Our robot cells weld steel frames with 1.2 mm solid wire, and the torches they carry now overheat at the front on long seams. We need a new robotic MIG/MAG welding torch, complete with its bracket to the robot's wrist.

1. Rating: 500 A at 60% duty in mixed gas, 15 to 40 V DC, gas at 15 to 25 L/min.
2. Volume: 1,500 a year.
3. It bolts to a wrist flange to ISO 9409-1-50-4-M6: four M6 threads and a 6 mm pin hole on a 50 mm circle, with a 31.5 mm pilot.
4. With 15 mm of wire out of the tip, the wire's end lies within 270 mm of the flange face and within 15 mm of the flange axis. The wire points 40 to 55 degrees away from that axis.
5. To reach into corners, nothing is wider than 40 mm over the first 100 mm behind the gas nozzle's mouth.
6. Mass without cable: 2.5 kg at most.
7. It takes 100 N from any side on the nozzle, about 20 mm behind its mouth, or at the cable's exit, and keeps its shape.
8. Our cable is coaxial: 70 mm² of copper, 20 mm jacket, gas and a 4.5 mm wire liner in its core. It runs outside the robot's arm. Water is at hand at 1 L/min and 1 to 3 bar in hoses of 5 mm bore; any water circuit must hold 5 bar.
9. Welding voltage must not reach the robot, the torch's outside or the gas nozzle.
10. The nozzle comes off by hand. The torch, or its front end alone, can be taken off and refitted on the robot, and the wire's end returns within 0.6 mm.
11. The maker is a turning and milling shop with a brazing bench and a tube bender. It can stand one simple press mould and no casting tools.

The designer's answer:

**What the numbers ask for**

At 60% duty, 500 A heats like 387 A flowing all the time. The mechanical case is 100 N at the nozzle, which sits on a long lever. A bent neck also turns a side push into twist, so every joint back to the wrist needs a seat for both. The live parts run through the middle of the torch, and the torch's outside, the gas nozzle and the robot must be insulated from them.

**Where the water is needed**

An air-cooled torch is the simplest, but its nozzle faces the arc and can lose heat only to gas and air. Our present torches fail there. A fully water-cooled torch sends water through the live neck, beside gas and wire. The neck doesn't need it: a copper tube of 14 mm with a 7 mm bore has 115 mm², and over its 188 mm, 387 A makes about 4 W.

So the neck and cable stay dry, and water goes only to a jacket just behind the nozzle's seat. 1 L/min carries off about 700 W for a 10 K rise. Two 5 mm stainless tubes outside the neck feed the jacket, and both tubes and water are electrically dead.

**Sharing out the angle**

A square bracket would put the whole angle into the neck, where the wire drags through it. A straight neck would put it all into the bracket, and the cable would then leave far out to one side. I split it: the neck bends 25 degrees at 80 mm radius, and the arm leans 22 degrees. The wire then points 47 degrees from the flange axis. Its end lies 239.5 mm from the flange face and 7.6 mm off the axis. The cable leaves 22 degrees off the flange axis and bends back by 20.

**A nozzle that comes off and still gives up its heat**

A threaded nozzle conducts well, but spatter and heat can lock it. This one is a copper sleeve, 27 mm across with a 16 mm bore, pushed into a brass collar. Four T-shaped slits make spring fingers, bored 0.1 mm under the nozzle's diameter. The price is that the cross cuts leave only about a third of the collar's circumference as a path for heat. The nozzle's rear end therefore also seats on the collar's floor, behind the cuts.

The jacket is 33 mm across and the collar's bead 35 mm. A tongue on the collar closes the milled water chamber and is brazed in. A divider between the two ports sends the water the long way round.

A glass-silicone bush keeps the nozzle dead and centres it on the brass diffuser. The M8 contact tip seats on the diffuser, which seats on the conductor's end face, so the current passes through faces as well as threads.

**The neck under a knock**

The neck is three tubes: copper conductor, PTFE sleeving, and a stainless tube of 19 mm with a 1 mm wall. They are nested straight and bent as one, so the copper and sleeving support the thin steel. The steel stops 4 mm short of the live fitting, and there the copper bends alone: 100 N × 205 mm = 20.5 N m, over 253 mm³, gives 81 MPa. Half-hard copper yields at roughly 200 MPa, soft copper below 81, so the drawing must name the temper. I solder this joint with tin-silver, because brazing would soften the copper.

The brass fitting's 14 mm shank sees 22.3 N m at its shoulder, or 86 MPa, and about a tenth more where the keyway starts. Half-hard C360 yields at roughly 300 MPa.

**Taking the neck out on the robot**

A hand nut round the neck is quick, but the coolant tubes close in on the neck within about 25 mm of the body, just where the nut would sit. I use one M6 set screw, leaning 30 degrees, in a pocket of the shank. At 5 N m it pushes with 4.2 kN; 3.6 kN press the shank into its bore, and 2.1 kN less friction draw the shoulder home. Both contacts carry current. The screw is live, so it sits below the shell's skin under a rubber plug.

A 3 mm pin in a flared keyway turns the neck to its angle before the coolant tubes reach the O-rings in their block. The hoses hang on self-sealing couplings.

**Insulating the body**

The brass inner body is bonded into a phenolic laminate sleeve, and the sleeve into an aluminium shell. Shoulders, flats and a pin back the epoxy. A laminate cap closes the front, and a laminate housing lines the barrel round the cable joint.

The cable's adapter has a 60 degree cone, drawn in by an M20 × 1.5 nut. At 25 N m that gives about 6 kN at any angle of the cable; a plain screwed end would mean turning the whole cable. The barrel and a rubber boot take the cable's side pull past this joint and into the shell.

**From clamp to wrist**

A slit aluminium clamp grips 36 mm of the shell, and a 4 mm key pin sets the angle. Its two M5 screws at 5 N m pull with 10 kN and press the shell with about 15 MPa; the nozzle load's 20 N m takes off about 3. The arm is a 25 mm square bar, bolted to the clamp and to its foot by two M6 screws each. At 10 N m they press with 16.7 kN. A seat 23.4 mm wide then starts to lift at 16.7 kN × 23.4 / 6 = 65 N m, and the nozzle load tips the foot with 19 N m. A sideways load at the cable's exit mostly twists the foot, by 18.5 N m, and the foot's slot holds the arm against that. In the arm's own plane it tips the foot by up to 22 N m, but along the seat's longer side. Over the bar's 2,600 mm³ that is 8 MPa, and under 20 at its holes; 6061-T6 yields at about 275.

Under the foot lies a 12 mm laminate disc, and the wrist screws pass through laminate bushes. This second barrier protects the robot if the first one fails. At 2.5 N m the four screws press with 8.3 kN. On a 63 mm flange with its 31.5 mm pilot the seat lifts at about 80 N m, against 22 N m.

**Made from stock**

At 1,500 a year, and without casting tools, the metal and laminate pieces are turned, milled or bent from bar and tube. Thread reliefs and plain steps suit that. The one mould presses the rubber boot. The jacket, collar and coolant tubes are brazed as one unit; the tubes lie 19.2 mm apart, so the unit slides over the finished neck. Couplings, hoses, O-rings, cable, liner, ceramic shield, nozzle bush and leather cover are bought.

**Assembly and service**

The fitting is soldered to the straight conductor, the other tubes go on, and the neck is bent. The cooling unit is leak-tested and fixed to it. The inner body, sleeve and cap are bonded into the shell. Barrel, boot and housing wait on the cable while it is crimped and its nut tightened, and then the barrel is screwed home. After the bracket, clamp and coolant block come the neck, liner, diffuser, tip and nozzle. In service the nozzle pulls off, the tip unscrews by its flats, and the neck comes out after the lock screw is backed off.

**Check against the brief**

- 500 A at 60%: to be tested in a heat run. The conductor carries 4.3 A/mm² at full current. Tip and diffuser get no water, so the run must show that they stay cool enough.
- Gas and water flow: to be tested. The DN 3 couplings and their valves are the narrowest place for the water.
- Cable and tooling: met, with one press mould and no casting.
- Volume: work from stock suits 1,500 a year; the machine hours are still to be planned.
- Flange: met, with four M6 screws and a 6 mm pin on a 50 mm circle, and a 31.5 mm pilot.
- Wire's end and angle: met, at 239.5 mm, 7.6 mm and 47 degrees.
- Width at the front: met, 35 mm at the bead.
- Mass: about 2.0 kg by estimate, to be weighed.
- 100 N: met by calculation in the neck's copper and brass, clamp, arm and wrist; to be tested at the front end, where the nozzle hangs on spring fingers and set screws, in the bonded body, and at the cable's boot. The neck's solder, which creeps when warm, and the fingers' 8 mm wide roots must be worked out before release.
- 5 bar: to be tested on each brazed unit and on the finished circuit.
- Insulation: to be tested. The tightest air gap behind the nozzle bush is 2.7 mm, from diffuser to nozzle, and metal dust there must be cleaned out. At the wrist, the screws' washers clear the foot by 2 mm.
- Nozzle off by hand: to be tested, since the grip depends on 0.1 mm and on dirt.
- Return of the wire's end: to be tested. Worst-case play adds up to about 0.4 mm either way: 0.13 from the neck's key, 0.04 from the clamp's, and 0.22 from tilt of the shank. Two fits could so differ by 0.8 mm, but the lock screw pushes the shank the same way each time, which should leave about 0.35 mm. If it doesn't, shank and keyway need closer fits. A new neck brings its own bending scatter, so its tool point must be checked.

One hazard stays open: the open coolant tubes drip near the live seat when a neck is drawn out. They need valves, or a service procedure with the power off, the tubes blown out and the seat dried.

design.py (build123d, millimetres) builds the pieces and their assembly, and ends with product, the parts list, where each made piece names the folder of its shop programs. Its other words: bodies: what moves as one, the first standing still; joins: how the copies of a body hold; joints: a tree, each at 0 in the pose drawn; holds_by: the pair that keeps a setting, or hand, or load; flexible: thin and springy; stops: copies that meet at the end of a range; cables: drawn only; order: each copy with the way it comes from, and how far; show: about six seconds of the product at work; stands: false if it is held, hung or bolted down; mounted: what a wall, door or bench holds; comes_out: pulls right out; prop: only held or worked on; hosted: borne by the machine named in part_of; part_of: the larger machine; in_place: wound, tied or threaded where it sits; yearly: how many are made in a year; spec: the ratings, loads, sizes and flows of such a product; tools: tool points with their payload. Part 1 of 2:

FILE: design.py
"""Robotic MIG/MAG torch with hybrid cooling, 500 A at 60 % duty, on its mounting arm.

Z runs along the body toward the nozzle, X along the arm. Heights (_Z) count from the clamp's top face,
stations (_S) back from the nozzle's mouth. A turned piece has its front face at z = 0; its contours are
rows of (diameter, depth behind that face), and a third number chamfers that corner.
"""
from math import cos, radians, sin, tan

from build123d import *


# ---------------------------------------------------------------- layout
CLAMP_HEIGHT = 267
BEND, BEND_R, BEND_Z, HEAD_L = 25, 80, 83, 123  # the neck's two axes meet at BEND_Z, HEAD_L behind the mouth
ARM_TILT = 22
CABLE_BEND, CABLE_BEND_R, CABLE_BEND_Z, CABLE_RUN = 20, 70, -183, 82.5  # cable, liner and hoses end short of their plugs
SLIP, CLOSE, BRAZE_GAP, BOND_GAP, TUBE_PLAY, PRESS, PIN_PRESS = 0.05, 0.03, 0.1, 0.1, 0.3, 0.06, 0.02  # on the diameter
CREEPAGE = 4
COARSE = {3: 0.5, 4: 0.7, 5: 0.8, 6: 1, 8: 1.25}
FINE = 1
CLEAR = {4: 4.5, 5: 5.5, 6: 6.6}
COUNTERBORE = {4: 7.5, 5: 9, 6: 10.5}
# O-rings: bore, cord
NOZZLE_SEAL, NECK_SEAL, TUBE_SEAL, FITTING_SEAL = (15, 1.5), (8, 1), (5, 1.2), (6.5, 1)


def cone(d, to, angle):
    """Length of a cone of that included angle between two diameters."""
    return (d - to) / 2 / tan(radians(angle / 2))


def point(d, to=0):
    """Length of a 118 degree drill's point between two diameters."""
    return cone(d, to, 118)


def tangent(angle, radius):
    """From a bend's start to where its two straights meet."""
    return radius * tan(radians(abs(angle) / 2))


# ---------------------------------------------------------------- nozzle, tip and diffuser
NOZZLE_D, NOZZLE_BORE, NOZZLE_L, NOZZLE_MOUTH_D, NOZZLE_TAPER, NOZZLE_BLEND = 27, 16, 77, 21, 22, 80
NOZZLE_CHAMBER, NOZZLE_SEAT, NOZZLE_SEAT_S = 21, 23, 42
NOZZLE_RING_S, NOZZLE_RING_R, NOZZLE_RING_DEEP = 45.5, 3, 0.4  # rolled in once the insulator is pressed home
# The collar's fingers spring on to the full diameter with their tips; behind them the nozzle is a slip fit
COLLAR_S, COLLAR_GRIP, GRIP_L = 55, 0.1, 4
COLLAR_BORE = NOZZLE_D - COLLAR_GRIP
NOZZLE_OUT = [(NOZZLE_MOUTH_D, 0, 0.5), (NOZZLE_D, NOZZLE_TAPER), (NOZZLE_D, COLLAR_S + GRIP_L),
              (COLLAR_BORE - SLIP, COLLAR_S + GRIP_L + 0.5), (COLLAR_BORE - SLIP, NOZZLE_L, 0.6)]
NOZZLE_IN = [(NOZZLE_BORE, 0, 0.4), (NOZZLE_BORE, 14), (NOZZLE_CHAMBER, 30), (NOZZLE_CHAMBER, NOZZLE_SEAT_S),
             (NOZZLE_SEAT, NOZZLE_SEAT_S), (NOZZLE_SEAT, NOZZLE_L, 0.4)]

LINING_BORE, LINING_L = 18, 31  # the nozzle's insulator
LINING_RING_AT = NOZZLE_RING_S - NOZZLE_SEAT_S
LINING_OUT = [(NOZZLE_SEAT + PRESS, 0, 0.6), (NOZZLE_SEAT + PRESS, LINING_L, 0.3)]
LINING_IN = [(LINING_BORE, 0, 0.3), (LINING_BORE, LINING_L, 1)]

# Contact tip M8 x 30 for 1.2 wire
WIRE_D, WIRE_L, STICK_OUT = 1.2, 90, 15
TIP_S, TIP_D, TIP_FLANGE_D, TIP_SHOULDER, TIP_L, TIP_THREAD = 6, 10, 12, 19, 30, 8
TIP_BORE, TIP_BORE_L, TIP_BACK_BORE, TIP_FUNNEL = 1.4, 13, 4, 60  # the funnel leads a square-cut wire into the fine bore
TIP_FLATS = (8, 13)  # across, down to
TIP_RELIEF = (6.4, TIP_SHOULDER, 2)  # a groove: diameter, from, wide
TIP_OUT = [(6.5, 0, 0.5), (TIP_D, 8), (TIP_D, TIP_SHOULDER - 3), (TIP_FLANGE_D, TIP_SHOULDER - 3, 0.3), (TIP_FLANGE_D, TIP_SHOULDER),
           (TIP_THREAD, TIP_SHOULDER), (TIP_THREAD, TIP_L, 0.9)]
TIP_FUNNEL_AT = TIP_BORE_L + cone(TIP_BACK_BORE, TIP_BORE, TIP_FUNNEL)
TIP_IN = [(TIP_BORE, 0), (TIP_BORE, TIP_BORE_L), (TIP_BACK_BORE, TIP_FUNNEL_AT), (TIP_BACK_BORE, TIP_L, 0.3)]

SHIELD_D, SHIELD_BORE, SHIELD_L, SHIELD_PLAY = 15, 10.5, 4, 0.2  # the play lets the brass grow inside the ceramic
SHIELD_OUT = [(SHIELD_D, 0, 1), (SHIELD_D, SHIELD_L)]
SHIELD_IN = [(SHIELD_BORE, 0), (SHIELD_BORE, SHIELD_L, 0.3)]

# Diffuser and tip holder: its only stop is the conductor's end face, which carries the current
CONDUCTOR_D, GAS_BORE, LINER_D, LINER_BORE = 14, 7, 4.5, 2
DIFFUSER_S, DIFFUSER_L, DIFFUSER_NOSE_D, DIFFUSER_D = TIP_S + TIP_SHOULDER, 48, 14, LINING_BORE - 0.4
DIFFUSER_FLATS = (12, 13)
TIP_TAP, TIP_CORE, TIP_CORE_L = 13, 6.8, 15
WIRE_HOLE, LINER_SEAT, LINER_SEAT_AT, GAS_CHAMBER_AT = 2.5, 4.6, 18, 21.5
NECK_CORE, NECK_CORE_L, UNDERCUT_D, UNDERCUT_W = CONDUCTOR_D - FINE, 16, CONDUCTOR_D + 0.2, 4  # the undercut takes the tap's whole lead
NECK_FLOOR = DIFFUSER_L - NECK_CORE_L
GAS_HOLES, GAS_HOLE_D, GAS_HOLES_AT = 6, 2, 23
DIFFUSER_SEAL_GROOVE = (15.4, 27.5, 2)
DIFFUSER_OUT = [(SHIELD_BORE - SHIELD_PLAY, 0, 0.2), (SHIELD_BORE - SHIELD_PLAY, SHIELD_L + SHIELD_PLAY), (DIFFUSER_NOSE_D, SHIELD_L + SHIELD_PLAY, 0.3),
                (DIFFUSER_NOSE_D, 24.5), (DIFFUSER_D, 26), (DIFFUSER_D, DIFFUSER_L, 0.3)]
DIFFUSER_IN = [(TIP_THREAD, 0), (TIP_THREAD, TIP_TAP), (TIP_CORE, TIP_TAP), (TIP_CORE, TIP_CORE_L), (WIRE_HOLE, TIP_CORE_L + point(TIP_CORE, WIRE_HOLE)),
               (WIRE_HOLE, LINER_SEAT_AT - point(LINER_SEAT, WIRE_HOLE)), (LINER_SEAT, LINER_SEAT_AT),
               (LINER_SEAT, GAS_CHAMBER_AT - point(GAS_BORE, LINER_SEAT)), (GAS_BORE, GAS_CHAMBER_AT), (GAS_BORE, NECK_FLOOR),
               (UNDERCUT_D, NECK_FLOOR), (UNDERCUT_D, NECK_FLOOR + UNDERCUT_W), (CONDUCTOR_D, NECK_FLOOR + UNDERCUT_W), (CONDUCTOR_D, DIFFUSER_L)]

# ---------------------------------------------------------------- cooling sleeve
NECK_D, NECK_BORE = 19, 17
COLLAR_D, BEAD_D, BEAD_AT, BEAD_L = 31, 35, 23, 3
JACKET_S, JACKET_D, JACKET_L = COLLAR_S + BEAD_AT + BEAD_L, 33, 20
CHAMBER_OUT, CHAMBER_IN, CHAMBER_L, TONGUE_L, COLLAR_SEAT = 30.5, 22, 13, 4, 20
DIVIDER_HALF_ANGLE = 13  # from the divider's middle to the centres of the chamber's round ends
SLITS, SLIT_W, SLIT_AT, SLIT_CROSS = 4, 1, 19, 14
COLLAR_FLOOR, COLLAR_BACK = NOZZLE_L - COLLAR_S, BEAD_AT + BEAD_L
COLLAR_OUT = [(COLLAR_D, 0, 0.3), (COLLAR_D, BEAD_AT), (BEAD_D, BEAD_AT, 0.5), (BEAD_D, COLLAR_BACK, 0.5),
              (CHAMBER_OUT - BRAZE_GAP, COLLAR_BACK), (CHAMBER_OUT - BRAZE_GAP, COLLAR_BACK + TONGUE_L, 0.3)]
COLLAR_IN = [(COLLAR_BORE, 0, 0.5), (COLLAR_BORE, COLLAR_FLOOR), (COLLAR_SEAT, COLLAR_FLOOR, 0.3), (COLLAR_SEAT, COLLAR_BACK),
             (CHAMBER_IN + BRAZE_GAP, COLLAR_BACK), (CHAMBER_IN + BRAZE_GAP, COLLAR_BACK + TONGUE_L, 0.3)]
JACKET_OUT = [(JACKET_D, 0), (JACKET_D, JACKET_L, 0.3)]
# The jacket's lip stops on the neck tube's end, and two set screws hold it there
JACKET_LIP_D, JACKET_LIP, JACKET_SCREW_AT, JACKET_SCREW_ANGLES = NECK_BORE + 0.2, 1.5, 16.5, (0, 70)
JACKET_IN = [(JACKET_LIP_D, 0, 0.3), (JACKET_LIP_D, JACKET_LIP), (NECK_D + TUBE_PLAY, JACKET_LIP), (NECK_D + TUBE_PLAY, JACKET_L, 0.5)]

# Seat insulator: it caps the sleeving's end and centres the collar on the conductor.
# The gap to the diffuser takes up the scatter of the two bent tubes' ends
SEAT_GAP, SEAT_WALL, SEAT_D = 1.5, 1.5, 22
SEAT_S = DIFFUSER_S + DIFFUSER_L + SEAT_GAP
SEAT_FLANGE, SEAT_L = NOZZLE_L - SEAT_S, JACKET_S - SEAT_S - 0.2
SLEEVING_D, SLEEVING_BORE, SLEEVING_S = NECK_BORE - TUBE_PLAY, CONDUCTOR_D + TUBE_PLAY, JACKET_S - CREEPAGE - 0.5
SEAT_OUT = [(SEAT_D, 0, 0.5), (SEAT_D, SEAT_FLANGE), (COLLAR_SEAT + PRESS, SEAT_FLANGE), (COLLAR_SEAT + PRESS, SEAT_L, 0.4)]
SEAT_IN = [(CONDUCTOR_D + 0.2, 0, 0.3), (CONDUCTOR_D + 0.2, SEAT_WALL), (NECK_BORE, SEAT_WALL), (NECK_BORE, SEAT_L, 0.3)]

# Coolant tubes: they lie a neck's width apart, so that the brazed unit passes over the finished neck
TUBE_D, TUBE_BORE, TUBE_X, TUBE_Y, TUBE_SOCKET = 5, 4, -5.3, 12.1, 4
TUBE_OUT_X, TUBE_STEP, TUBE_STEP_R, TUBE_STEP_Z, TUBE_END_Z = -27, 42, 10, -2.5, -44
TUBE_NOSE_D, TUBE_NOSE = 4.4, 30  # a cone that enters the O-ring without nicking it
SOCKET_D, SOCKET_MOUTH = TUBE_D + BRAZE_GAP, 8.5
TUBE_BEND_R = BEND_R - TUBE_X
TUBE_LEGS = [TUBE_STEP_Z - TUBE_END_Z - tangent(TUBE_STEP, TUBE_STEP_R), (TUBE_STEP, TUBE_STEP_R),
             (TUBE_X - TUBE_OUT_X) / sin(radians(TUBE_STEP)) - 2 * tangent(TUBE_STEP, TUBE_STEP_R), (-TUBE_STEP, TUBE_STEP_R),
             BEND_Z - tangent(BEND, BEND_R) - TUBE_STEP_Z - (TUBE_X - TUBE_OUT_X) / tan(radians(TUBE_STEP)) - tangent(TUBE_STEP, TUBE_STEP_R),
             (BEND, TUBE_BEND_R), HEAD_L - tangent(BEND, BEND_R) - JACKET_S - JACKET_L + TUBE_SOCKET]


# ---------------------------------------------------------------- neck
def neck_legs(from_z, to_s):
    """Straight, bend and straight of anything on the neck's centre line."""
    return [BEND_Z - from_z - tangent(BEND, BEND_R), (BEND, BEND_R), HEAD_L - to_s - tangent(BEND, BEND_R)]


# Neck fitting: a plug with a shoulder, a keyway, and a pilot that carries the gas seal
PLUG_Z, PLUG_D, PLUG_HEAD, PLUG_SOCKET, PLUG_BORE = -26, 18.5, 18, 14, 6
SHANK_D, SHANK_L, PILOT_D, PILOT_L = 14, 36, 10, 7
PLUG_L = PLUG_HEAD + SHANK_L + PILOT_L
PLUG_OUT = [(PLUG_D, 0, 0.3), (PLUG_D, PLUG_HEAD, 0.3), (SHANK_D - CLOSE, PLUG_HEAD), (SHANK_D - CLOSE, PLUG_HEAD + SHANK_L, 0.5),
            (PILOT_D - SLIP, PLUG_HEAD + SHANK_L), (PILOT_D - SLIP, PLUG_L, 0.6)]
PLUG_IN = [(CONDUCTOR_D + BRAZE_GAP, 0, 0.3), (CONDUCTOR_D + BRAZE_GAP, PLUG_SOCKET), (PLUG_BORE, PLUG_SOCKET), (PLUG_BORE, PLUG_L, 0.8)]
PLUG_SEAL_GROOVE = (8.4, PLUG_L - 4, 1.4)
# The flared keyway finds the pin 11 before the coolant tubes reach their block
PIN_D, PIN_L, PIN_Z, PIN_R, KEYWAY_FLOOR, KEYWAY_MOUTH, KEYWAY_FLARE = 3, 6, -48, 5.6, 5.4, 6, 4
KEYWAY_END = PIN_Z - PLUG_Z + 0.5
# The lock screw leans forward and bears with its whole flat point on the floor of a pocket. At 5 N m its 4.2 kN press the shank
# into its bore with 3.6 kN and the shoulder home with 1 kN or more: both carry the current. Three turns back free the neck
LOCK_SCREW, LOCK_SCREW_L, LOCK_Z, LOCK_TILT, LOCK_DEEP = 6, 6, -54, 30, 18
# The screw is live: it drops through a plain hole in the shell, which a hollow rubber plug then shuts
ACCESS_D, BLANK_L, BLANK_AT = 6.2, 7, 2
BLANK_OUT = [(ACCESS_D + 0.4, 0), (ACCESS_D + 0.4, BLANK_L, 0.6)]
BLANK_HOLLOW = (3.5, 5)
NECK_Z, NECK_S = PLUG_Z + CREEPAGE, JACKET_S + JACKET_LIP
CONDUCTOR_Z, CONDUCTOR_S = PLUG_Z - PLUG_SOCKET, DIFFUSER_S + NECK_FLOOR
CONDUCTOR_THREAD = NECK_CORE_L + 2 * FINE  # it runs out behind the diffuser, which so seats on the end face

# ---------------------------------------------------------------- body
CLAMP_BORE, CLAMP_H, BODY_D = 36, 36, 43
RING_Z, RING_L, RING_BORE, RING_SCREW, SHORT_SET, LONG_SET = -60, 10, 37, 3, 4, 6
RING_SCREW_ANGLES = (-135, -160)  # front ring, rear ring; each has a second screw opposite
RING_OUT = [(BODY_D, 0, 0.5), (BODY_D, RING_L, 0.5)]
RING_IN = [(RING_BORE, 0, 0.3), (RING_BORE, RING_L, 0.3)]


def ring_groove(start):
    """For the set screws of a ring that begins at that depth."""
    wide = RING_SCREW + 0.2
    return BODY_D - 2 * SHORT_SET, start + (RING_L - wide) / 2, wide


# Shell: it runs on under the front ring, and ends in the barrel's thread and a ledge for the mount sleeve
SHELL_BORE, SHELL_L, SHELL_LEDGE_D, SHELL_LEDGE, BARREL_THREAD = 31, 80, 28, 2, 36
SHELL_RELIEF = (BARREL_THREAD - 1.6, RING_L - RING_Z - 0.5, 2)
SHELL_OUT = [(CLAMP_BORE - 0.04, 0, 0.6), (CLAMP_BORE - 0.04, CLAMP_H), (BODY_D, CLAMP_H, 0.8), (BODY_D, -RING_Z, 0.5), (RING_BORE - SLIP, -RING_Z),
             (RING_BORE - SLIP, SHELL_RELIEF[1]), (BARREL_THREAD, SHELL_RELIEF[1]), (BARREL_THREAD, SHELL_L, 0.8)]
SHELL_IN = [(SHELL_BORE, 0, 0.5), (SHELL_BORE, SHELL_L - SHELL_LEDGE), (SHELL_LEDGE_D, SHELL_L - SHELL_LEDGE, 0.3), (SHELL_LEDGE_D, SHELL_L, 0.3)]
# One dowel pins the mount sleeve to the shell, and stands out as the key that clocks the torch in the clamp
KEY_D, KEY_L, KEY_Z = 4, 8, -32

# Inner body: its shoulder and two flats sit in the mount sleeve; at its rear are the thread and cone of the cable's union
CORE_Z, CORE_D, CORE_L, CORE_SHOULDER, CORE_BORE = PLUG_Z - PLUG_HEAD, 24, 52, 32, 8
CORE_NECK_D, CORE_NECK_L, CORE_FLATS = 23, 8, 21
UNION_THREAD, UNION_PITCH, UNION_CONE, UNION_MOUTH, UNION_DEEP = 20, 1.5, 60, 16, 4
CORE_RELIEF = (17.7, CORE_SHOULDER + CORE_NECK_L, 2.5)
CORE_OUT = [(CORE_D, 0, 0.3), (CORE_D, CORE_SHOULDER), (CORE_NECK_D, CORE_SHOULDER), (CORE_NECK_D, CORE_RELIEF[1], 0.5),
            (UNION_THREAD, CORE_RELIEF[1]), (UNION_THREAD, CORE_L, 1)]
SEAT_STEP, SEAT_FLOOR = SHANK_L + 0.5, SHANK_L + PILOT_L + 0.5
CORE_SEAT = [(SHANK_D, 0, 0.4), (SHANK_D, SEAT_STEP), (PILOT_D + 1, SEAT_STEP), (PILOT_D, SEAT_STEP + 1.3), (PILOT_D, SEAT_FLOOR), (CORE_BORE, SEAT_FLOOR)]
CORE_IN = [*CORE_SEAT, (CORE_BORE, CORE_L - cone(UNION_MOUTH, CORE_BORE, UNION_CONE)), (UNION_MOUTH, CORE_L)]

# Insulating mount sleeve and neck cap: bonded in, so that the core has no play in the shell; the cap's spigot laps their joint
MOUNT_Z, MOUNT_D, MOUNT_BORE = -27, SHELL_BORE - BOND_GAP, CORE_D + BOND_GAP
MOUNT_FLOOR, MOUNT_STEP = MOUNT_Z - CORE_Z + CORE_SHOULDER, MOUNT_Z + SHELL_L - SHELL_LEDGE
MOUNT_L, MOUNT_CORNER = MOUNT_FLOOR + CORE_NECK_L, 3.5
MOUNT_OUT = [(MOUNT_D, 0, 0.3), (MOUNT_D, MOUNT_STEP, 0.3), (SHELL_LEDGE_D - 0.2, MOUNT_STEP), (SHELL_LEDGE_D - 0.2, MOUNT_L, 0.5)]
MOUNT_IN = [(MOUNT_BORE, 0, 0.5), (MOUNT_BORE, MOUNT_FLOOR), (CORE_FLATS, MOUNT_FLOOR), (CORE_FLATS, MOUNT_L)]
CAP_L = -CORE_Z
CAP_OUT = [(MOUNT_D, 0, 0.5), (MOUNT_D, -MOUNT_Z, 0.3), (CORE_D, -MOUNT_Z), (CORE_D, CAP_L, 0.5)]
CAP_IN = [(NECK_D + TUBE_PLAY, 0, 0.6), (NECK_D + TUBE_PLAY, CAP_L, 0.3)]

# Cable union: at 25 N m the nut draws the adapter's cone into its seat with 6 kN, however the cable is turned.
# The cone carries the current and seals the gas
JOINT_Z = CORE_Z - CORE_L + UNION_DEEP
ADAPTER_NOSE_D, ADAPTER_D, ADAPTER_HEAD = UNION_MOUTH - 2 * UNION_DEEP * tan(radians(UNION_CONE / 2)), 17.8, 8
NUT_HEX, NUT_L, NUT_FLANGE, NUT_RELIEF_W = 24, 17, 3, 3
STEM_D, CRIMP_D, CRIMP_L, BARB_D, BARB_L = 12, 19, 16, 8.4, 12
BARB_MOUTH, BARB_FUNNEL = 7.8, 40  # it leads the liner in from the cable's core
STEM_AT = ADAPTER_HEAD + NUT_FLANGE + 1
ADAPTER_L = STEM_AT + CRIMP_L + BARB_L
ADAPTER_OUT = [(ADAPTER_NOSE_D, 0), (ADAPTER_D, cone(ADAPTER_D, ADAPTER_NOSE_D, UNION_CONE)), (ADAPTER_D, ADAPTER_HEAD, 0.3), (STEM_D, ADAPTER_HEAD),
               (STEM_D, ADAPTER_L - BARB_L, 0.5), (BARB_D, ADAPTER_L - BARB_L), (BARB_D, ADAPTER_L)]
ADAPTER_IN = [(PLUG_BORE, 0, 0.5), (PLUG_BORE, ADAPTER_L - cone(BARB_MOUTH, PLUG_BORE, BARB_FUNNEL)), (BARB_MOUTH, ADAPTER_L)]
ADAPTER_GROOVES = [(BARB_D - 0.6, ADAPTER_L - back, 2) for back in (6, 10)]
NUT_FLOOR, NUT_BORE = NUT_L - NUT_FLANGE, STEM_D + 0.3
NUT_Z, NUT_RELIEF = JOINT_Z - ADAPTER_HEAD + NUT_FLOOR, (UNION_THREAD + 0.2, NUT_FLOOR, NUT_RELIEF_W)
NUT_OUT = [(NUT_HEX - 0.5, 0), (NUT_HEX + 4, 1.3), (NUT_HEX + 4, NUT_L - 1.3), (NUT_HEX - 0.5, NUT_L)]
NUT_IN = [(UNION_THREAD, 0), (UNION_THREAD, NUT_FLOOR - NUT_RELIEF_W), (NUT_RELIEF[0], NUT_FLOOR - NUT_RELIEF_W), (NUT_RELIEF[0], NUT_FLOOR),
          (NUT_BORE, NUT_FLOOR, 0.3), (NUT_BORE, NUT_L, 0.3)]

# A ferrule presses the strands on to the stem; behind it a clip holds jacket and gas core on the barb, and takes the pull
CABLE_D, STRANDS_D, GAS_TUBE_BORE, JACKET_CLIP_D, JACKET_CLIP_L = 20, 16, 8, 21, 11
STRANDS_Z, BARB_Z = JOINT_Z - STEM_AT, JOINT_Z - STEM_AT - CRIMP_L

# Barrel: it screws on to the shell, which so takes the cable's side loads, and slides back over the cable to bare the union
BARREL_Z, BARREL_D, BARREL_SEEN = RING_Z - RING_L, 42, 48
BARREL_L = BARREL_SEEN + RING_L
BARREL_SLOT_ANGLE, BARREL_SLOT_AT, BARREL_SLOT_L, BARREL_SLOT_W, BARREL_SLOT_DEEP = -80, 31, 20, 2, 1.5  # for a hook spanner
BARREL_BORE, BARREL_LIP_D, BARREL_LIP, BARREL_THREAD_L, BARREL_RELIEF_W = 33, 28, 2, 10.5, 2
BARREL_RELIEF = (BARREL_THREAD + 0.2, BARREL_THREAD_L + BARREL_RELIEF_W, BARREL_RELIEF_W)
BARREL_OUT = [(BARREL_D, 0, 0.3), (BARREL_D, BARREL_SEEN, 0.3), (RING_BORE - SLIP, BARREL_SEEN), (RING_BORE - SLIP, BARREL_L, 0.5)]
BARREL_CHAMBER = [(BARREL_BORE, BARREL_RELIEF[1], 0.5), (BARREL_BORE, BARREL_L - BARREL_LIP), (BARREL_LIP_D, BARREL_L - BARREL_LIP, 0.4), (BARREL_LIP_D, BARREL_L, 0.4)]
BARREL_IN = [(BARREL_THREAD, 0), (BARREL_THREAD, BARREL_THREAD_L), (BARREL_RELIEF[0], BARREL_THREAD_L), BARREL_RELIEF[:2], *BARREL_CHAMBER]

# Strain relief: a rubber boot that hugs the jacket, and thins to a bell mouth so that the cable's bend is spread
TAIL_D, TAIL_END_D, TAIL_L = 30, 28, 53
TAIL_FLANGE, TAIL_SQUEEZE, TAIL_GRIP_D, TAIL_MOUTH, TAIL_BELL = 5, 0.7, CABLE_D - 0.6, 22.5, 12
TAIL_Z, TAIL_CLIP_L = BARREL_Z - BARREL_L + BARREL_LIP + TAIL_FLANGE, BARB_L
TAIL_GROOVES = [(TAIL_END_D - 1.5, TAIL_L - back, 2) for back in (12, 5.5)]
TAIL_OUT = [(BARREL_BORE - 0.4, 0, 0.5), (BARREL_BORE - 0.4, TAIL_FLANGE), (BARREL_LIP_D, TAIL_FLANGE), (BARREL_LIP_D, TAIL_FLANGE + BARREL_LIP + 0.2),
            (TAIL_D, TAIL_FLANGE + BARREL_LIP + 0.2), (TAIL_D, TAIL_L - 2 * TAIL_BELL), (TAIL_END_D, TAIL_L, 0.8)]
TAIL_IN = [(JACKET_CLIP_D + 0.5, 0, 0.5), (JACKET_CLIP_D + 0.5, TAIL_CLIP_L), (TAIL_GRIP_D, TAIL_CLIP_L + 2), (TAIL_GRIP_D, TAIL_L - TAIL_BELL), (TAIL_MOUTH, TAIL_L)]

# Rear housing: it lines the barrel round the live union, and presses the boot's flange on to the barrel's lip
HOUSING_BORE, HOUSING_L = 28.6, -SHELL_L - TAIL_Z + TAIL_SQUEEZE
HOUSING_OUT = [(BARREL_BORE - 0.2, 0, 0.5), (BARREL_BORE - 0.2, HOUSING_L, 0.3)]
HOUSING_IN = [(HOUSING_BORE, 0, 0.4), (HOUSING_BORE, HOUSING_L, 0.3)]

COVER_X, COVER_Z, COVER_WALL = -1.5, -177, 1.5
COVER_ROWS = [(0, 0, 47, 47), (15, 0, 48, 48), (30, 0.5, 48, 48), (45, 1, 48, 48), (60, 1.5, 48, 48), (70, 0.5, 46, 47), (77, -2, 40, 44.5),
              (82, -5.6, 32.4, 42)]  # depth, offset, width in X and Y
CUFF_L, TIE_W, TIE_T = 6, 3.6, 1.2  # a tie gathers the cover round cable and hoses

# ---------------------------------------------------------------- coolant block, fittings and hoses
BLOCK_Z, BLOCK_H, BLOCK_W, BLOCK_BACK, BLOCK_FRONT, BLOCK_CORNER = -23, 32, 37, -32.5, -15.5, 2
BLOCK_RELIEF_R, BLOCK_RELIEF_H, BLOCK_STEP_X = 23, CLAMP_H + BLOCK_Z + 0.5, -20  # it reaches round the clamp, and is slimmer below
BLOCK_SCREW, BLOCK_SCREW_L, BLOCK_SCREW_Z, BLOCK_SCREW_SINK = 4, 10, (-41.5, -50), 5.5
PORT, PORT_TAP, PORT_CORE_L, PORT_SEAL_D, PORT_SEAL_L, PORT_MOUTH, PORT_LEAD_IN = 8, 12, 17, 8.4, 2.8, 9.2, 60
PORT_CORE, PORT_Z = PORT - FINE, BLOCK_Z - BLOCK_H
# Quick couplings: both halves shut when a hose is pulled off, so that the circuit stays shut while a neck is changed; their valves are undrawn
COUPLING_HEX, COUPLING_HEX_L, COUPLING_CORNERS, COUPLING_D, COUPLING_L, COUPLING_BORE = 12, 9, 13.4, 11.8, 29, 3.2
STUD_L, NIPPLE_D, NIPPLE_L, NIPPLE_COLLAR, HOSE_BARB, HOSE_BARB_L = 9, 6.5, 12, 4, 6.2, 18
STUD_SEAL_GROOVE = (6.8, -PORT_SEAL_L, 1.6)
COUPLING_GROOVES = [(10, COUPLING_HEX_L, 2), *((COUPLING_D - 0.6, COUPLING_L - back, 1) for back in (4, 6.5))]
COUPLING_OUT = [(PORT, -STUD_L, 0.6), (PORT, 0), (COUPLING_D, 0), (COUPLING_CORNERS, 0.5), (COUPLING_CORNERS, COUPLING_HEX_L - 0.5),
                (COUPLING_D, COUPLING_HEX_L), (COUPLING_D, COUPLING_L, 0.5)]
COUPLING_IN = [(TUBE_BORE, -STUD_L), (TUBE_BORE, COUPLING_L - NIPPLE_L), (NIPPLE_D, COUPLING_L - NIPPLE_L), (NIPPLE_D, COUPLING_L)]
NIPPLE_OUT = [(NIPPLE_D, -NIPPLE_L), (NIPPLE_D, 0), (COUPLING_D, 0, 0.5), (COUPLING_D, NIPPLE_COLLAR, 0.5), (HOSE_BARB, NIPPLE_COLLAR),
              (HOSE_BARB, NIPPLE_COLLAR + HOSE_BARB_L, 0.4)]
NIPPLE_IN = [(COUPLING_BORE, -NIPPLE_L), (COUPLING_BORE, NIPPLE_COLLAR + HOSE_BARB_L)]
GLAND_W = 1.6  # a bush between the coupling and the tube's O-ring leaves it this room
BUSH_L = PORT_CORE_L - GLAND_W - STUD_L
BUSH_OUT = [(PORT_CORE - 0.1, 0), (PORT_CORE - 0.1, BUSH_L)]
BUSH_IN = [(SOCKET_D + 0.1, 0, 0.2), (SOCKET_D + 0.1, BUSH_L, 0.2)]
HOSE_D, HOSE_BORE, HOSE_Z, HOSE_BEND_Z, HOSE_RUN = 9.5, 5, PORT_Z - COUPLING_L - NIPPLE_COLLAR, -141, 131
HOSE_CLIP_D, HOSE_CLIP_L = 11, 17

# ---------------------------------------------------------------- clamp, arm and wrist
CLAMP_D, CLAMP_CORNER, CLAMP_FILLET, CLAMP_LEAD_IN = 45, 2, 4.5, 0.6
ARM_W, SHOULDER_X, EAR_X, EAR_Y = 25, 25.5, 53.5, 29.5
LUG_X, LUG_Y, HEEL_X, HEEL_Y, SLIT_X, CLAMP_SLIT = -22, 28, 10, 37, -9, 2
RELIEF_D, RELIEF_AT = 7, (SHOULDER_X + 1.5, ARM_W / 2 - 1.5)
SCALLOP_R, SCALLOP_AT = 4.5, (-24, 12)  # room for a coolant tube
CLAMP_SCREW, CLAMP_SCREW_L, CLAMP_SCREW_Y, CLAMP_SCREW_Z = 5, 20, 22, (-9, -27)
CLAMP_SCREW_SINK, CLAMP_TAP, CLAMP_CORE_L = 5, 27, 30
KEY_SLOT_X, KEY_SLOT_H, KEY_SLOT_CORNER = 22, 7, 1.7

ARM_DROP, ARM_EDGE, ARM_CORNER, ARM_GAP = -30, 0.8, 3, 0.5  # the arm's centre line, square to it from the clamp's top centre
ARM_SCREW, ARM_SCREW_L, ARM_SCREW_SINK, ARM_SCREWS = 6, 30, 7, [(24, -4), (40, 4)]
DOWEL_D, DOWEL_SLIP_D, DOWEL_L, DOWEL_HOLE_L, ARM_DOWELS = 4, 4.02, 16, 9.5, [(27, 7.5), (37, -7.5)]
WRIST_AT, ARM_END, FOOT_SCREWS = 120, 138, (-8, 8)  # the arm's far end
# The arm is bolted metal to metal into the slot of its foot. Foot and insulating disc fit a wrist flange or collision sensor
# to ISO 9409-1-50-4-M6, whose screws lie beside the arm, in insulating bushes
FOOT_D, FOOT_H, FOOT_SLOT, FOOT_TAP, FOOT_CORE_L, FOOT_WELL_D, FOOT_WELL_L = 70, 20, 2, 14, 17, 16, 15
DISC_H, WRIST_PILOT, WRIST_PILOT_L, WRIST_CIRCLE, WRIST_SCREW_L = 12, 31.5, 3, 50, 30
WASHER_D, WASHER_BORE, WASHER_T = 12, 6.4, 1.6
WRIST_BUSH_D, WRIST_BUSH_FLANGE, WRIST_BUSH_HOLE, WRIST_BUSH_LAP = 14, 3, 9.7, 4
# The bushes are pressed into the disc: their lap is shut against metal dust, and the insulation stays on the foot
WRIST_BUSH_SEAT, WRIST_BUSH_L = WRIST_BUSH_HOLE - 0.2, WRIST_BUSH_FLANGE + FOOT_H - FOOT_WELL_L + WRIST_BUSH_LAP
WRIST_BUSH_OUT = [(WRIST_BUSH_D, 0, 0.3), (WRIST_BUSH_D, WRIST_BUSH_FLANGE), (WRIST_BUSH_SEAT + PRESS, WRIST_BUSH_FLANGE), (WRIST_BUSH_SEAT + PRESS, WRIST_BUSH_L, 0.4)]
WRIST_BUSH_IN = [(WASHER_BORE, 0, 0.3), (WASHER_BORE, WRIST_BUSH_L, 0.3)]
WRIST_PIN_D, WRIST_PIN_SLIP_D, WRIST_PIN_L, WRIST_PIN_HOLE_L, PIN_RIDGES = 6, 6.03, 12, 7.5, 0.08


def flange(high):
    """Outside of a plate with the wrist's pilot under it."""
    return [(FOOT_D, 0, 0.5), (FOOT_D, high, 0.5), (WRIST_PILOT - CLOSE, high), (WRIST_PILOT - CLOSE, high + WRIST_PILOT_L, 0.6)]


DISC_RECESS = [(WRIST_PILOT, 0, 0.5), (WRIST_PILOT, WRIST_PILOT_L + 0.5)]
WRIST_SCREWS = [(WRIST_CIRCLE / 2 * cos(radians(a)), WRIST_CIRCLE / 2 * sin(radians(a))) for a in range(45, 360, 90)]

# ---------------------------------------------------------------- frames
BODY = Pos(0, 0, CLAMP_HEIGHT)
HEAD = BODY * Pos(0, 0, BEND_Z) * Rot(0, BEND, 0) * Pos(0, 0, HEAD_L)
ARM_ON_CLAMP = Rot(0, -ARM_TILT, 0) * Pos(0, 0, ARM_DROP)
ARM = BODY * ARM_ON_CLAMP
FOOT = ARM * Pos(WRIST_AT, 0, FOOT_SLOT - ARM_W / 2)
DISC = FOOT * Pos(0, 0, -FOOT_H)
CABLE_END = BODY * Pos(0, 0, CABLE_BEND_Z) * Rot(0, -CABLE_BEND, 0) * Pos(0, 0, -CABLE_RUN)
COVER = BODY * Pos(COVER_X, 0, COVER_Z) * Rot(0, -CABLE_BEND, 0)
EAR_SCREWS, EAR_DOWELS = ([(p.X, p.Z) for p in ((ARM_ON_CLAMP * Pos(x, 0, z)).position for x, z in places)] for places in (ARM_SCREWS, ARM_DOWELS))
HANGING = (Align.CENTER, Align.CENTER, Align.MAX)


def radial(angle, r, z):
    """A place on a cylinder about Z, with its own Z pointing outward."""
    return Rot(0, 0, angle) * Pos(r, 0, z) * Rot(0, 90, 0)


def on_lock(depth, face_z=0):
    """A place on the lock screw's axis, that far in from the shell's skin, seen from a piece's front face."""
    return radial(-90, BODY_D / 2, LOCK_Z - face_z) * Rot(0, -LOCK_TILT, 0) * Pos(0, 0, -depth)


# ---------------------------------------------------------------- sketches that many pieces use
def contour(rows, face):
    """The rows with their chamfers drawn out. face: -1 for an outside, 1 for a bore."""
    ends = [(rows[0][0] + face, rows[0][1]), *rows, (rows[-1][0] + face, rows[-1][1])]
    corners = []
    for before, (d, depth, *size), after in zip(ends, rows, ends[2:]):
        ways = [Vector((other[0] - d) / 2, other[1] - depth).normalized() * size[0] for other in (before, after)] if size else [Vector()]
        corners += [(d + 2 * way.X, depth + way.Y) for way in ways]
    return corners


def section(outside, bore=None):
    """Half section of a turned piece."""
    inside = contour(bore, 1) if bore else [(0, outside[0][1]), (0, outside[-1][1])]
    with BuildSketch(Plane.XZ) as half:
        Polygon(*[(d / 2, -depth) for d, depth in contour(outside, -1) + inside[::-1]], align=None)
    return half.sketch


def grooves(*rows):
    """Half sections of outside grooves: diameter, from, wide."""
    with BuildSketch(Plane.XZ) as half:
        for d, start, wide in rows:
            with Locations((d / 2, -start)):
                Rectangle(d, wide, align=(Align.MIN, Align.MAX))
    return half.sketch


def flats(across, long):
    """What two spanner flats take away, seen along Y."""
    with BuildSketch(Plane.XZ) as pair:
        with Locations((-across, 0), (across, 0)):
            Rectangle(across, long, align=(Align.CENTER, Align.MAX))
    return pair.sketch


def annulus(d, bore):
    with BuildSketch() as ring:
        Circle(d / 2)
        Circle(bore / 2, mode=Mode.SUBTRACT)
    return ring.sketch


def hexagon(across):
    with BuildSketch() as six:
        RegularPolygon(across / 2, 6, major_radius=False)
    return six.sketch


def centre_line(legs, up=1):
    """A path from the origin along Z: a number is a straight, (angle, radius) a bend toward +X."""
    at, heading = Vector(), 0

    def way(angle):
        return Vector(sin(radians(angle)), 0, up * cos(radians(angle)))

    with BuildLine() as path:
        for leg in legs:
            if isinstance(leg, tuple):
                angle, radius = leg
                end = at + (way(heading) + way(heading + angle)) * tangent(angle, radius)
                TangentArc(at, end, tangent=way(heading))
                heading += angle
            else:
                end = at + way(heading) * leg
                Line(at, end)
            at = end
    return path.wire()


def cable_legs(from_z, bend_z=CABLE_BEND_Z, run=CABLE_RUN):
    reach = tangent(CABLE_BEND, CABLE_BEND_R)
    return [from_z - bend_z - reach, (CABLE_BEND, CABLE_BEND_R), run - reach]


def blind_hole(d, depth):
    """A drilled hole with its point, down from the present locations."""
    Cylinder(d / 2, depth, align=HANGING, mode=Mode.SUBTRACT)
    with Locations((0, 0, -depth)):
        Cone(0, d / 2, point(d), align=HANGING, mode=Mode.SUBTRACT)


def plain_hole(d, depth):
    Cylinder(d / 2, depth, align=HANGING, mode=Mode.SUBTRACT)


def turned(outside, bore, *cuts):
    """A piece that is a revolve and its grooves."""
    with BuildPart() as piece:
        revolve(section(outside, bore), Axis.Z)
        if cuts:
            revolve(grooves(*cuts), Axis.Z, mode=Mode.SUBTRACT)
    return piece.part


def bent_tube(d, bore, legs, up=1):
    with BuildPart() as tube:
        sweep(annulus(d, bore), centre_line(legs, up))
    return tube.part


# ---------------------------------------------------------------- made pieces: front end
def rolled_ring(d, depth):
    """Half section of the roller's dent in a diameter."""
    with BuildSketch(Plane.XZ) as dent:
        with Locations((d / 2 + NOZZLE_RING_R - NOZZLE_RING_DEEP, -depth)):
            Circle(NOZZLE_RING_R)
        with Locations((d / 2 + NOZZLE_RING_DEEP, -depth)):
            Rectangle(d, 2 * NOZZLE_RING_R, align=(Align.MIN, Align.CENTER), mode=Mode.SUBTRACT)
    return dent.sketch


def nozzle_section():
    with BuildSketch() as half:
        add(Plane.XZ.to_local_coords(section(NOZZLE_OUT, NOZZLE_IN)))
        fillet(half.vertices().sort_by_distance((NOZZLE_D / 2, -NOZZLE_TAPER))[0], NOZZLE_BLEND)
    return Plane.XZ * half.sketch


def make_gas_nozzle():
    with BuildPart() as nozzle:
        revolve(nozzle_section(), Axis.Z)
        revolve(rolled_ring(NOZZLE_D, NOZZLE_RING_S), Axis.Z, mode=Mode.SUBTRACT)
        revolve(rolled_ring(NOZZLE_SEAT, NOZZLE_RING_S), Axis.Z)
    return nozzle.part


def make_contact_tip():
    with BuildPart() as tip:
        revolve(section(TIP_OUT, TIP_IN), Axis.Z)
        revolve(grooves(TIP_RELIEF), Axis.Z, mode=Mode.SUBTRACT)
        extrude(flats(*TIP_FLATS), TIP_D, both=True, mode=Mode.SUBTRACT)
    return tip.part


def make_diffuser():
    with BuildPart() as diffuser:
        revolve(section(DIFFUSER_OUT, DIFFUSER_IN), Axis.Z)
        revolve(grooves(DIFFUSER_SEAL_GROOVE), Axis.Z, mode=Mode.SUBTRACT)
        extrude(flats(*DIFFUSER_FLATS), DIFFUSER_D, both=True, mode=Mode.SUBTRACT)
        with Locations(*[radial(k * 360 / GAS_HOLES, DIFFUSER_D / 2, -GAS_HOLES_AT) for k in range(GAS_HOLES)]):
            plain_hole(GAS_HOLE_D, (DIFFUSER_D - LINER_D) / 2)
    return diffuser.part


def make_seat_insulator():
    return turned(SEAT_OUT, SEAT_IN)


def make_nozzle_collar():
    """Four T-shaped slits leave fingers that grip the nozzle; the tongue at the back closes the coolant chamber."""
    with BuildPart() as collar:
        revolve(section(COLLAR_OUT, COLLAR_IN), Axis.Z)
        with BuildSketch(*[Plane.YZ.rotated((0, 0, k * 360 / SLITS)) for k in range(SLITS)]):
            with Locations((0, -SLIT_AT)):
                SlotOverall(SLIT_CROSS, SLIT_W)
                Rectangle(SLIT_W, SLIT_AT, align=(Align.CENTER, Align.MIN))
        extrude(amount=COLLAR_D / 2, mode=Mode.SUBTRACT)
    return collar.part


def chamber_outline():
    with BuildSketch() as chamber:
        with BuildLine(mode=Mode.PRIVATE) as way_round:
            CenterArc((0, 0), (CHAMBER_OUT + CHAMBER_IN) / 4, DIVIDER_HALF_ANGLE - 180, 360 - 2 * DIVIDER_HALF_ANGLE)
        SlotArc(way_round.wire(), (CHAMBER_OUT - CHAMBER_IN) / 2)
    return chamber.sketch


def make_cooling_jacket():
    """A ring chamber between two walls; the divider left between the ports keeps the coolant from taking the short way."""
    with BuildPart() as jacket:
        revolve(section(JACKET_OUT, JACKET_IN), Axis.Z)
        extrude(annulus(CHAMBER_OUT, CHAMBER_IN), -TONGUE_L, mode=Mode.SUBTRACT)
        extrude(chamber_outline(), -CHAMBER_L, mode=Mode.SUBTRACT)
        with Locations(*[Pos(TUBE_X, y, -JACKET_L) * Rot(180, 0, 0) for y in (-TUBE_Y, TUBE_Y)]):
            plain_hole(SOCKET_D, TUBE_SOCKET)
            plain_hole(TUBE_BORE, JACKET_L - CHAMBER_L)
        with Locations(*[radial(angle, JACKET_D / 2, -JACKET_SCREW_AT) for angle in JACKET_SCREW_ANGLES]):
            plain_hole(RING_SCREW, JACKET_D / 4)
    return jacket.part


def make_coolant_tube():
    with BuildPart() as tube:
        sweep(annulus(TUBE_D, TUBE_BORE), centre_line(TUBE_LEGS))
        with BuildSketch(Plane.XZ):
            Polygon((TUBE_NOSE_D / 2, 0), (TUBE_D, 0), (TUBE_D, cone(2 * TUBE_D, TUBE_NOSE_D, TUBE_NOSE)), align=None)
        revolve(axis=Axis.Z, mode=Mode.SUBTRACT)
    return tube.part


# ---------------------------------------------------------------- made pieces: neck
def make_neck_tube():
    return bent_tube(NECK_D, NECK_BORE, neck_legs(NECK_Z, NECK_S))


def make_conductor():
    return bent_tube(CONDUCTOR_D, GAS_BORE, neck_legs(CONDUCTOR_Z, CONDUCTOR_S))


def keyway_outline():
    """Seen along X: a slot for the locating pin, flared where the shank ends."""
    half, end = (PIN_D + CLOSE) / 2, -PLUG_HEAD - SHANK_L
    flank = [(half, KEYWAY_END), (half, end + KEYWAY_FLARE), (KEYWAY_MOUTH / 2, end), (KEYWAY_MOUTH / 2, end - PILOT_L)]
    with BuildSketch(Plane.YZ.offset(-KEYWAY_FLOOR)) as keyway:
        Polygon(*flank[::-1], *[(-y, z) for y, z in flank], align=None)
        with Locations((0, KEYWAY_END)):
            Circle(half)
    return keyway.sketch


def make_neck_fitting():
    with BuildPart() as fitting:
        revolve(section(PLUG_OUT, PLUG_IN), Axis.Z)
        revolve(grooves(PLUG_SEAL_GROOVE), Axis.Z, mode=Mode.SUBTRACT)
        extrude(keyway_outline(), SHANK_D, dir=(-1, 0, 0), mode=Mode.SUBTRACT)
        with Locations(on_lock(0, PLUG_Z)):
            plain_hole(CLEAR[LOCK_SCREW], LOCK_DEEP)
    return fitting.part


# ---------------------------------------------------------------- made pieces: body
def make_inner_body():
    with BuildPart() as core:
        revolve(section(CORE_OUT, CORE_IN), Axis.Z)
        revolve(grooves(CORE_RELIEF), Axis.Z, mode=Mode.SUBTRACT)
        extrude(Pos(0, 0, -CORE_SHOULDER) * flats(CORE_FLATS, CORE_NECK_L), CORE_D, both=True, mode=Mode.SUBTRACT)
        with Locations(radial(180, CORE_D / 2, PIN_Z - CORE_Z)):
            plain_hole(PIN_D - PIN_PRESS, CORE_D / 2)
        with Locations(on_lock(0, CORE_Z)):
            plain_hole(LOCK_SCREW, LOCK_DEEP + 1)
    return core.part


def flatted_hole():
    """For the inner body's two flats."""
    with BuildSketch() as hole:
        Circle(CORE_NECK_D / 2 + 0.15)
        Rectangle(CORE_FLATS + BOND_GAP, MOUNT_D, mode=Mode.INTERSECT)
        fillet(hole.vertices(), MOUNT_CORNER)
    return hole.sketch


def make_mount_sleeve():
    with BuildPart() as sleeve:
        revolve(section(MOUNT_OUT, MOUNT_IN), Axis.Z)
        extrude(flatted_hole(), -MOUNT_L, mode=Mode.SUBTRACT)
        with Locations(on_lock(0, MOUNT_Z)):
            plain_hole(CLEAR[LOCK_SCREW], LOCK_DEEP)
        with Locations(radial(0, MOUNT_D / 2, KEY_Z - MOUNT_Z)):
            plain_hole(KEY_D + SLIP, MOUNT_D / 4)
    return sleeve.part


def make_neck_cap():
    return turned(CAP_OUT, CAP_IN)


def make_body_shell():
    with BuildPart() as shell:
        revolve(section(SHELL_OUT, SHELL_IN), Axis.Z)
        revolve(grooves(ring_groove(-RING_Z), SHELL_RELIEF), Axis.Z, mode=Mode.SUBTRACT)
        with Locations(on_lock(-LOCK_SCREW)):
            plain_hole(ACCESS_D, LOCK_DEEP)
        with Locations(radial(0, CLAMP_BORE / 2, KEY_Z)):
            plain_hole(KEY_D - PIN_PRESS, CLAMP_BORE / 4)
        with Locations(*[radial(180, BODY_D / 2, z) for z in BLOCK_SCREW_Z]):
            plain_hole(BLOCK_SCREW, BODY_D / 4)
    return shell.part


def make_rear_housing():
    return turned(HOUSING_OUT, HOUSING_IN)


def make_body_ring():
    with BuildPart() as ring:
        revolve(section(RING_OUT, RING_IN), Axis.Z)
        with Locations(*[radial(angle, BODY_D / 2, -RING_L / 2) for angle in (0, 180)]):
            plain_hole(RING_SCREW, BODY_D / 4)
    return ring.part


def make_barrel():
    with BuildPart() as barrel:
        revolve(section(BARREL_OUT, BARREL_IN), Axis.Z)
        revolve(grooves(ring_groove(BARREL_SEEN)), Axis.Z, mode=Mode.SUBTRACT)
        with BuildSketch(Plane(radial(0, BARREL_D / 2, -BARREL_SLOT_AT))):
            SlotOverall(BARREL_SLOT_L, BARREL_SLOT_W)
        extrude(amount=-BARREL_SLOT_DEEP, mode=Mode.SUBTRACT)
    return barrel.part


def make_strain_relief():
    return turned(TAIL_OUT, TAIL_IN, *TAIL_GROOVES)


def make_cable_adapter():
    return turned(ADAPTER_OUT, ADAPTER_IN, *ADAPTER_GROOVES)


def make_union_nut():
    with BuildPart() as nut:
        extrude(hexagon(NUT_HEX), -NUT_L)
        revolve(section(NUT_OUT, NUT_IN), Axis.Z, mode=Mode.INTERSECT)
    return nut.part


# ---------------------------------------------------------------- made pieces: coolant connection
def block_outline():
    with BuildSketch() as outline:
        with Locations((BLOCK_BACK, 0)):
            Rectangle(BLOCK_FRONT - BLOCK_BACK, BLOCK_W, align=(Align.MIN, Align.CENTER))
        fillet(outline.vertices().group_by(Axis.X)[0], BLOCK_CORNER)
        Circle(BODY_D / 2, mode=Mode.SUBTRACT)
    return outline.sketch


def make_coolant_block():
    """The tubes plug into it from the front, each through an O-ring that a bush and a coupling hold in."""
    with BuildPart() as block:
        extrude(block_outline(), -BLOCK_H)
        with BuildSketch():
            Circle(BLOCK_RELIEF_R)
            Rectangle(2 * BLOCK_RELIEF_R, BLOCK_W, align=(Align.CENTER, Align.MIN))
        extrude(amount=-BLOCK_RELIEF_H, mode=Mode.SUBTRACT)
        with Locations((BLOCK_STEP_X, 0, -BLOCK_RELIEF_H)):
            Box(BLOCK_W, BLOCK_W, BLOCK_H, align=(Align.MIN, Align.CENTER, Align.MAX), mode=Mode.SUBTRACT)
        with Locations(*[(TUBE_OUT_X, y, 0) for y in (-TUBE_Y, TUBE_Y)]):
            CounterSinkHole(SOCKET_D / 2, SOCKET_MOUTH / 2, BLOCK_H, 90)
            with Locations(Pos(0, 0, -BLOCK_H) * Rot(180, 0, 0)):
                plain_hole(PORT_CORE, PORT_CORE_L)
                plain_hole(PORT, PORT_TAP)
                CounterSinkHole(PORT_SEAL_D / 2, PORT_MOUTH / 2, PORT_SEAL_L, PORT_LEAD_IN)
        with Locations(*[radial(180, -BLOCK_BACK, z - BLOCK_Z) for z in BLOCK_SCREW_Z]):
            CounterBoreHole(CLEAR[BLOCK_SCREW] / 2, COUNTERBORE[BLOCK_SCREW] / 2, BLOCK_SCREW_SINK, BLOCK_FRONT - BLOCK_BACK)
    return block.part


def make_seal_bush():
    return turned(BUSH_OUT, BUSH_IN)

# ---------------------------------------------------------------- made pieces: mount
def clamp_outline():
    corners = [(SHOULDER_X, -ARM_W / 2), (EAR_X, ARM_W / 2), (EAR_X, EAR_Y), (HEEL_X, HEEL_Y), (SLIT_X, HEEL_Y), (LUG_X, LUG_Y)]
    with BuildSketch() as outline:
        Circle(CLAMP_D / 2)
        Polygon((0, -ARM_W / 2), (SHOULDER_X, -ARM_W / 2), (SHOULDER_X, ARM_W / 2), (EAR_X, ARM_W / 2), (EAR_X, EAR_Y), (HEEL_X, EAR_Y),
                (HEEL_X, HEEL_Y), (SLIT_X, HEEL_Y), (SLIT_X, LUG_Y), (LUG_X, LUG_Y), (LUG_X, SCALLOP_AT[1]), (0, 0), align=None)
        with Locations(SCALLOP_AT):
            Circle(SCALLOP_R, mode=Mode.SUBTRACT)
        fillet([outline.vertices().sort_by_distance(at)[0] for at in corners], CLAMP_CORNER)
        hollows = [(CLAMP_BORE / 2, -ARM_W / 2), (SHOULDER_X, ARM_W / 2), (HEEL_X, EAR_Y), (SLIT_X, LUG_Y)]
        fillet([outline.vertices().sort_by_distance(at)[0] for at in hollows], CLAMP_FILLET)
    return outline.sketch


def key_slot_outline():
    with BuildSketch() as slot:
        with Locations((KEY_SLOT_X, 0)):
            RectangleRounded(KEY_L + KEY_D, KEY_D + CLOSE, KEY_SLOT_CORNER, align=(Align.MAX, Align.CENTER))
    return slot.sketch


def make_clamp():
    with BuildPart() as clamp:
        extrude(clamp_outline(), -CLAMP_H)
        revolve(section(contour([(CLAMP_BORE, 0, CLAMP_LEAD_IN), (CLAMP_BORE, CLAMP_H, CLAMP_LEAD_IN)], 1)), Axis.Z, mode=Mode.SUBTRACT)
        extrude(Pos(0, 0, -CLAMP_H) * key_slot_outline(), KEY_SLOT_H, mode=Mode.SUBTRACT)
        with Locations(RELIEF_AT):
            Hole(RELIEF_D / 2)
        with Locations((SLIT_X, 0, 0)):
            Box(CLAMP_SLIT, HEEL_Y, CLAMP_H, align=(Align.MAX, Align.MIN, Align.MAX), mode=Mode.SUBTRACT)
        with Locations(*[Pos(LUG_X, CLAMP_SCREW_Y, z) * Rot(0, -90, 0) for z in CLAMP_SCREW_Z]):
            plain_hole(COUNTERBORE[CLAMP_SCREW], CLAMP_SCREW_SINK)
            plain_hole(CLEAR[CLAMP_SCREW], SLIT_X - LUG_X)
            plain_hole(CLAMP_SCREW, CLAMP_TAP)
            blind_hole(CLAMP_SCREW - COARSE[CLAMP_SCREW], CLAMP_CORE_L)
        for places, d in ((EAR_SCREWS, ARM_SCREW), (EAR_DOWELS, DOWEL_D - PIN_PRESS)):
            with Locations(*[Pos(x, EAR_Y, z) * Rot(-90, 0, 0) for x, z in places]):
                plain_hole(d, EAR_Y - ARM_W / 2)
    return clamp.part


def arm_outline():
    """Side view: the near end is mitred to lie along the clamp's shoulder."""
    top, bottom = ((SHOULDER_X + ARM_GAP + (ARM_DROP + z) * sin(radians(ARM_TILT))) / cos(radians(ARM_TILT)) for z in (ARM_W / 2, -ARM_W / 2))
    with BuildSketch() as outline:
        Polygon((bottom, -ARM_W / 2), (ARM_END, -ARM_W / 2), (ARM_END, ARM_W / 2), (top, ARM_W / 2), align=None)
        chamfer(outline.vertices(), ARM_CORNER)
    return outline.sketch


def make_arm():
    with BuildPart() as arm:
        with BuildSketch(Plane.XZ):
            add(arm_outline())
        extrude(amount=ARM_W / 2, both=True)
        sides = arm.faces().sort_by(Axis.Y)
        chamfer(sides[0].edges() + sides[-1].edges(), ARM_EDGE)
        with Locations(*[Pos(x, -ARM_W / 2, z) * Rot(90, 0, 0) for x, z in ARM_SCREWS], *[Pos(WRIST_AT + x, 0, ARM_W / 2) for x in FOOT_SCREWS]):
            CounterBoreHole(CLEAR[ARM_SCREW] / 2, COUNTERBORE[ARM_SCREW] / 2, ARM_SCREW_SINK, ARM_W)
        with Locations(*[Pos(x, ARM_W / 2, z) * Rot(-90, 0, 0) for x, z in ARM_DOWELS], Pos(WRIST_AT, 0, -ARM_W / 2) * Rot(180, 0, 0)):
            blind_hole(DOWEL_SLIP_D, DOWEL_HOLE_L)
    return arm.part


def make_arm_foot():
    with BuildPart() as foot:
        revolve(section(flange(FOOT_H)), Axis.Z)
        Box(FOOT_D, ARM_W + SLIP, FOOT_SLOT, align=HANGING, mode=Mode.SUBTRACT)
        with Locations(*WRIST_SCREWS):
            CounterBoreHole(WRIST_BUSH_HOLE / 2, FOOT_WELL_D / 2, FOOT_WELL_L, FOOT_H)
        with Locations((0, 0, -FOOT_SLOT)):
            blind_hole(DOWEL_D - PIN_PRESS, DOWEL_HOLE_L)
            with Locations(*[(x, 0) for x in FOOT_SCREWS]):
                plain_hole(ARM_SCREW, FOOT_TAP)
                blind_hole(ARM_SCREW - COARSE[ARM_SCREW], FOOT_CORE_L)
        with Locations(Pos(-WRIST_CIRCLE / 2, 0, -FOOT_H) * Rot(180, 0, 0)):
            blind_hole(WRIST_PIN_SLIP_D, WRIST_PIN_HOLE_L)
    return foot.part


def make_insulating_disc():
    with BuildPart() as disc:
        revolve(section(flange(DISC_H)), Axis.Z)
        revolve(section(contour(DISC_RECESS, 1)), Axis.Z, mode=Mode.SUBTRACT)
        with Locations(*WRIST_SCREWS):
            CounterBoreHole(CLEAR[ARM_SCREW] / 2, WRIST_BUSH_SEAT / 2, WRIST_BUSH_LAP + 0.5, DISC_H)
        with Locations(Pos(-WRIST_CIRCLE / 2, 0, 0), Pos(WRIST_CIRCLE / 2, 0, -DISC_H) * Rot(180, 0, 0)):
            blind_hole(WRIST_PIN_D, WRIST_PIN_HOLE_L)
    return disc.part


def make_wrist_bush():
    return turned(WRIST_BUSH_OUT, WRIST_BUSH_IN)


# ---------------------------------------------------------------- bought pieces
def make_nozzle_insulator():
    with BuildPart() as lining:
        revolve(section(LINING_OUT, LINING_IN), Axis.Z)
        revolve(rolled_ring(NOZZLE_SEAT, LINING_RING_AT), Axis.Z, mode=Mode.SUBTRACT)
    return lining.part


def make_spatter_shield():
    return turned(SHIELD_OUT, SHIELD_IN)


def make_coupling_socket():
    with BuildPart() as socket:
        extrude(hexagon(COUPLING_HEX), COUPLING_L, both=True)
        revolve(section(COUPLING_OUT, COUPLING_IN), Axis.Z, mode=Mode.INTERSECT)
        revolve(grooves(STUD_SEAL_GROOVE, *COUPLING_GROOVES), Axis.Z, mode=Mode.SUBTRACT)
    return socket.part


def make_coupling_plug():
    return turned(NIPPLE_OUT, NIPPLE_IN)


def make_cap_screw(d, length):
    head, key = {4: (7, 3), 5: (8.5, 4), 6: (10, 5)}[d]
    with BuildPart() as screw:
        revolve(section([(head, -d, d / 12), (head, 0), (d, 0), (d, length, min(0.12 * d, 0.6))]), Axis.Z)
        with BuildSketch(Plane.XY.offset(d)):
            add(hexagon(key))
        extrude(amount=-0.55 * d, mode=Mode.SUBTRACT)
    return screw.part


def make_set_screw(d, length):
    with BuildPart() as screw:
        revolve(section([(d, 0), (d, length, min(0.12 * d, 0.6))]), Axis.Z)
        extrude(hexagon(d / 2), -0.39 * length, mode=Mode.SUBTRACT)
    return screw.part


def make_blanking_plug():
    with BuildPart() as plug:
        revolve(section(BLANK_OUT), Axis.Z)
        plain_hole(*BLANK_HOLLOW)
    return plug.part


def make_dowel(d, length):
    return turned([(d, -length, d / 10), (d, 0, d / 10)], None)


def make_grooved_pin(d, length):
    """Three swaged ridges on its lower half bite into the laminate; they are drawn as a band"""
    return turned([(d, -length, d / 10), (d, -length / 2), (d + PIN_RIDGES, -length / 2), (d + PIN_RIDGES, 0, d / 10)], None)


def make_washer():
    with BuildPart() as washer:
        extrude(annulus(WASHER_D, WASHER_BORE), WASHER_T)
    return washer.part
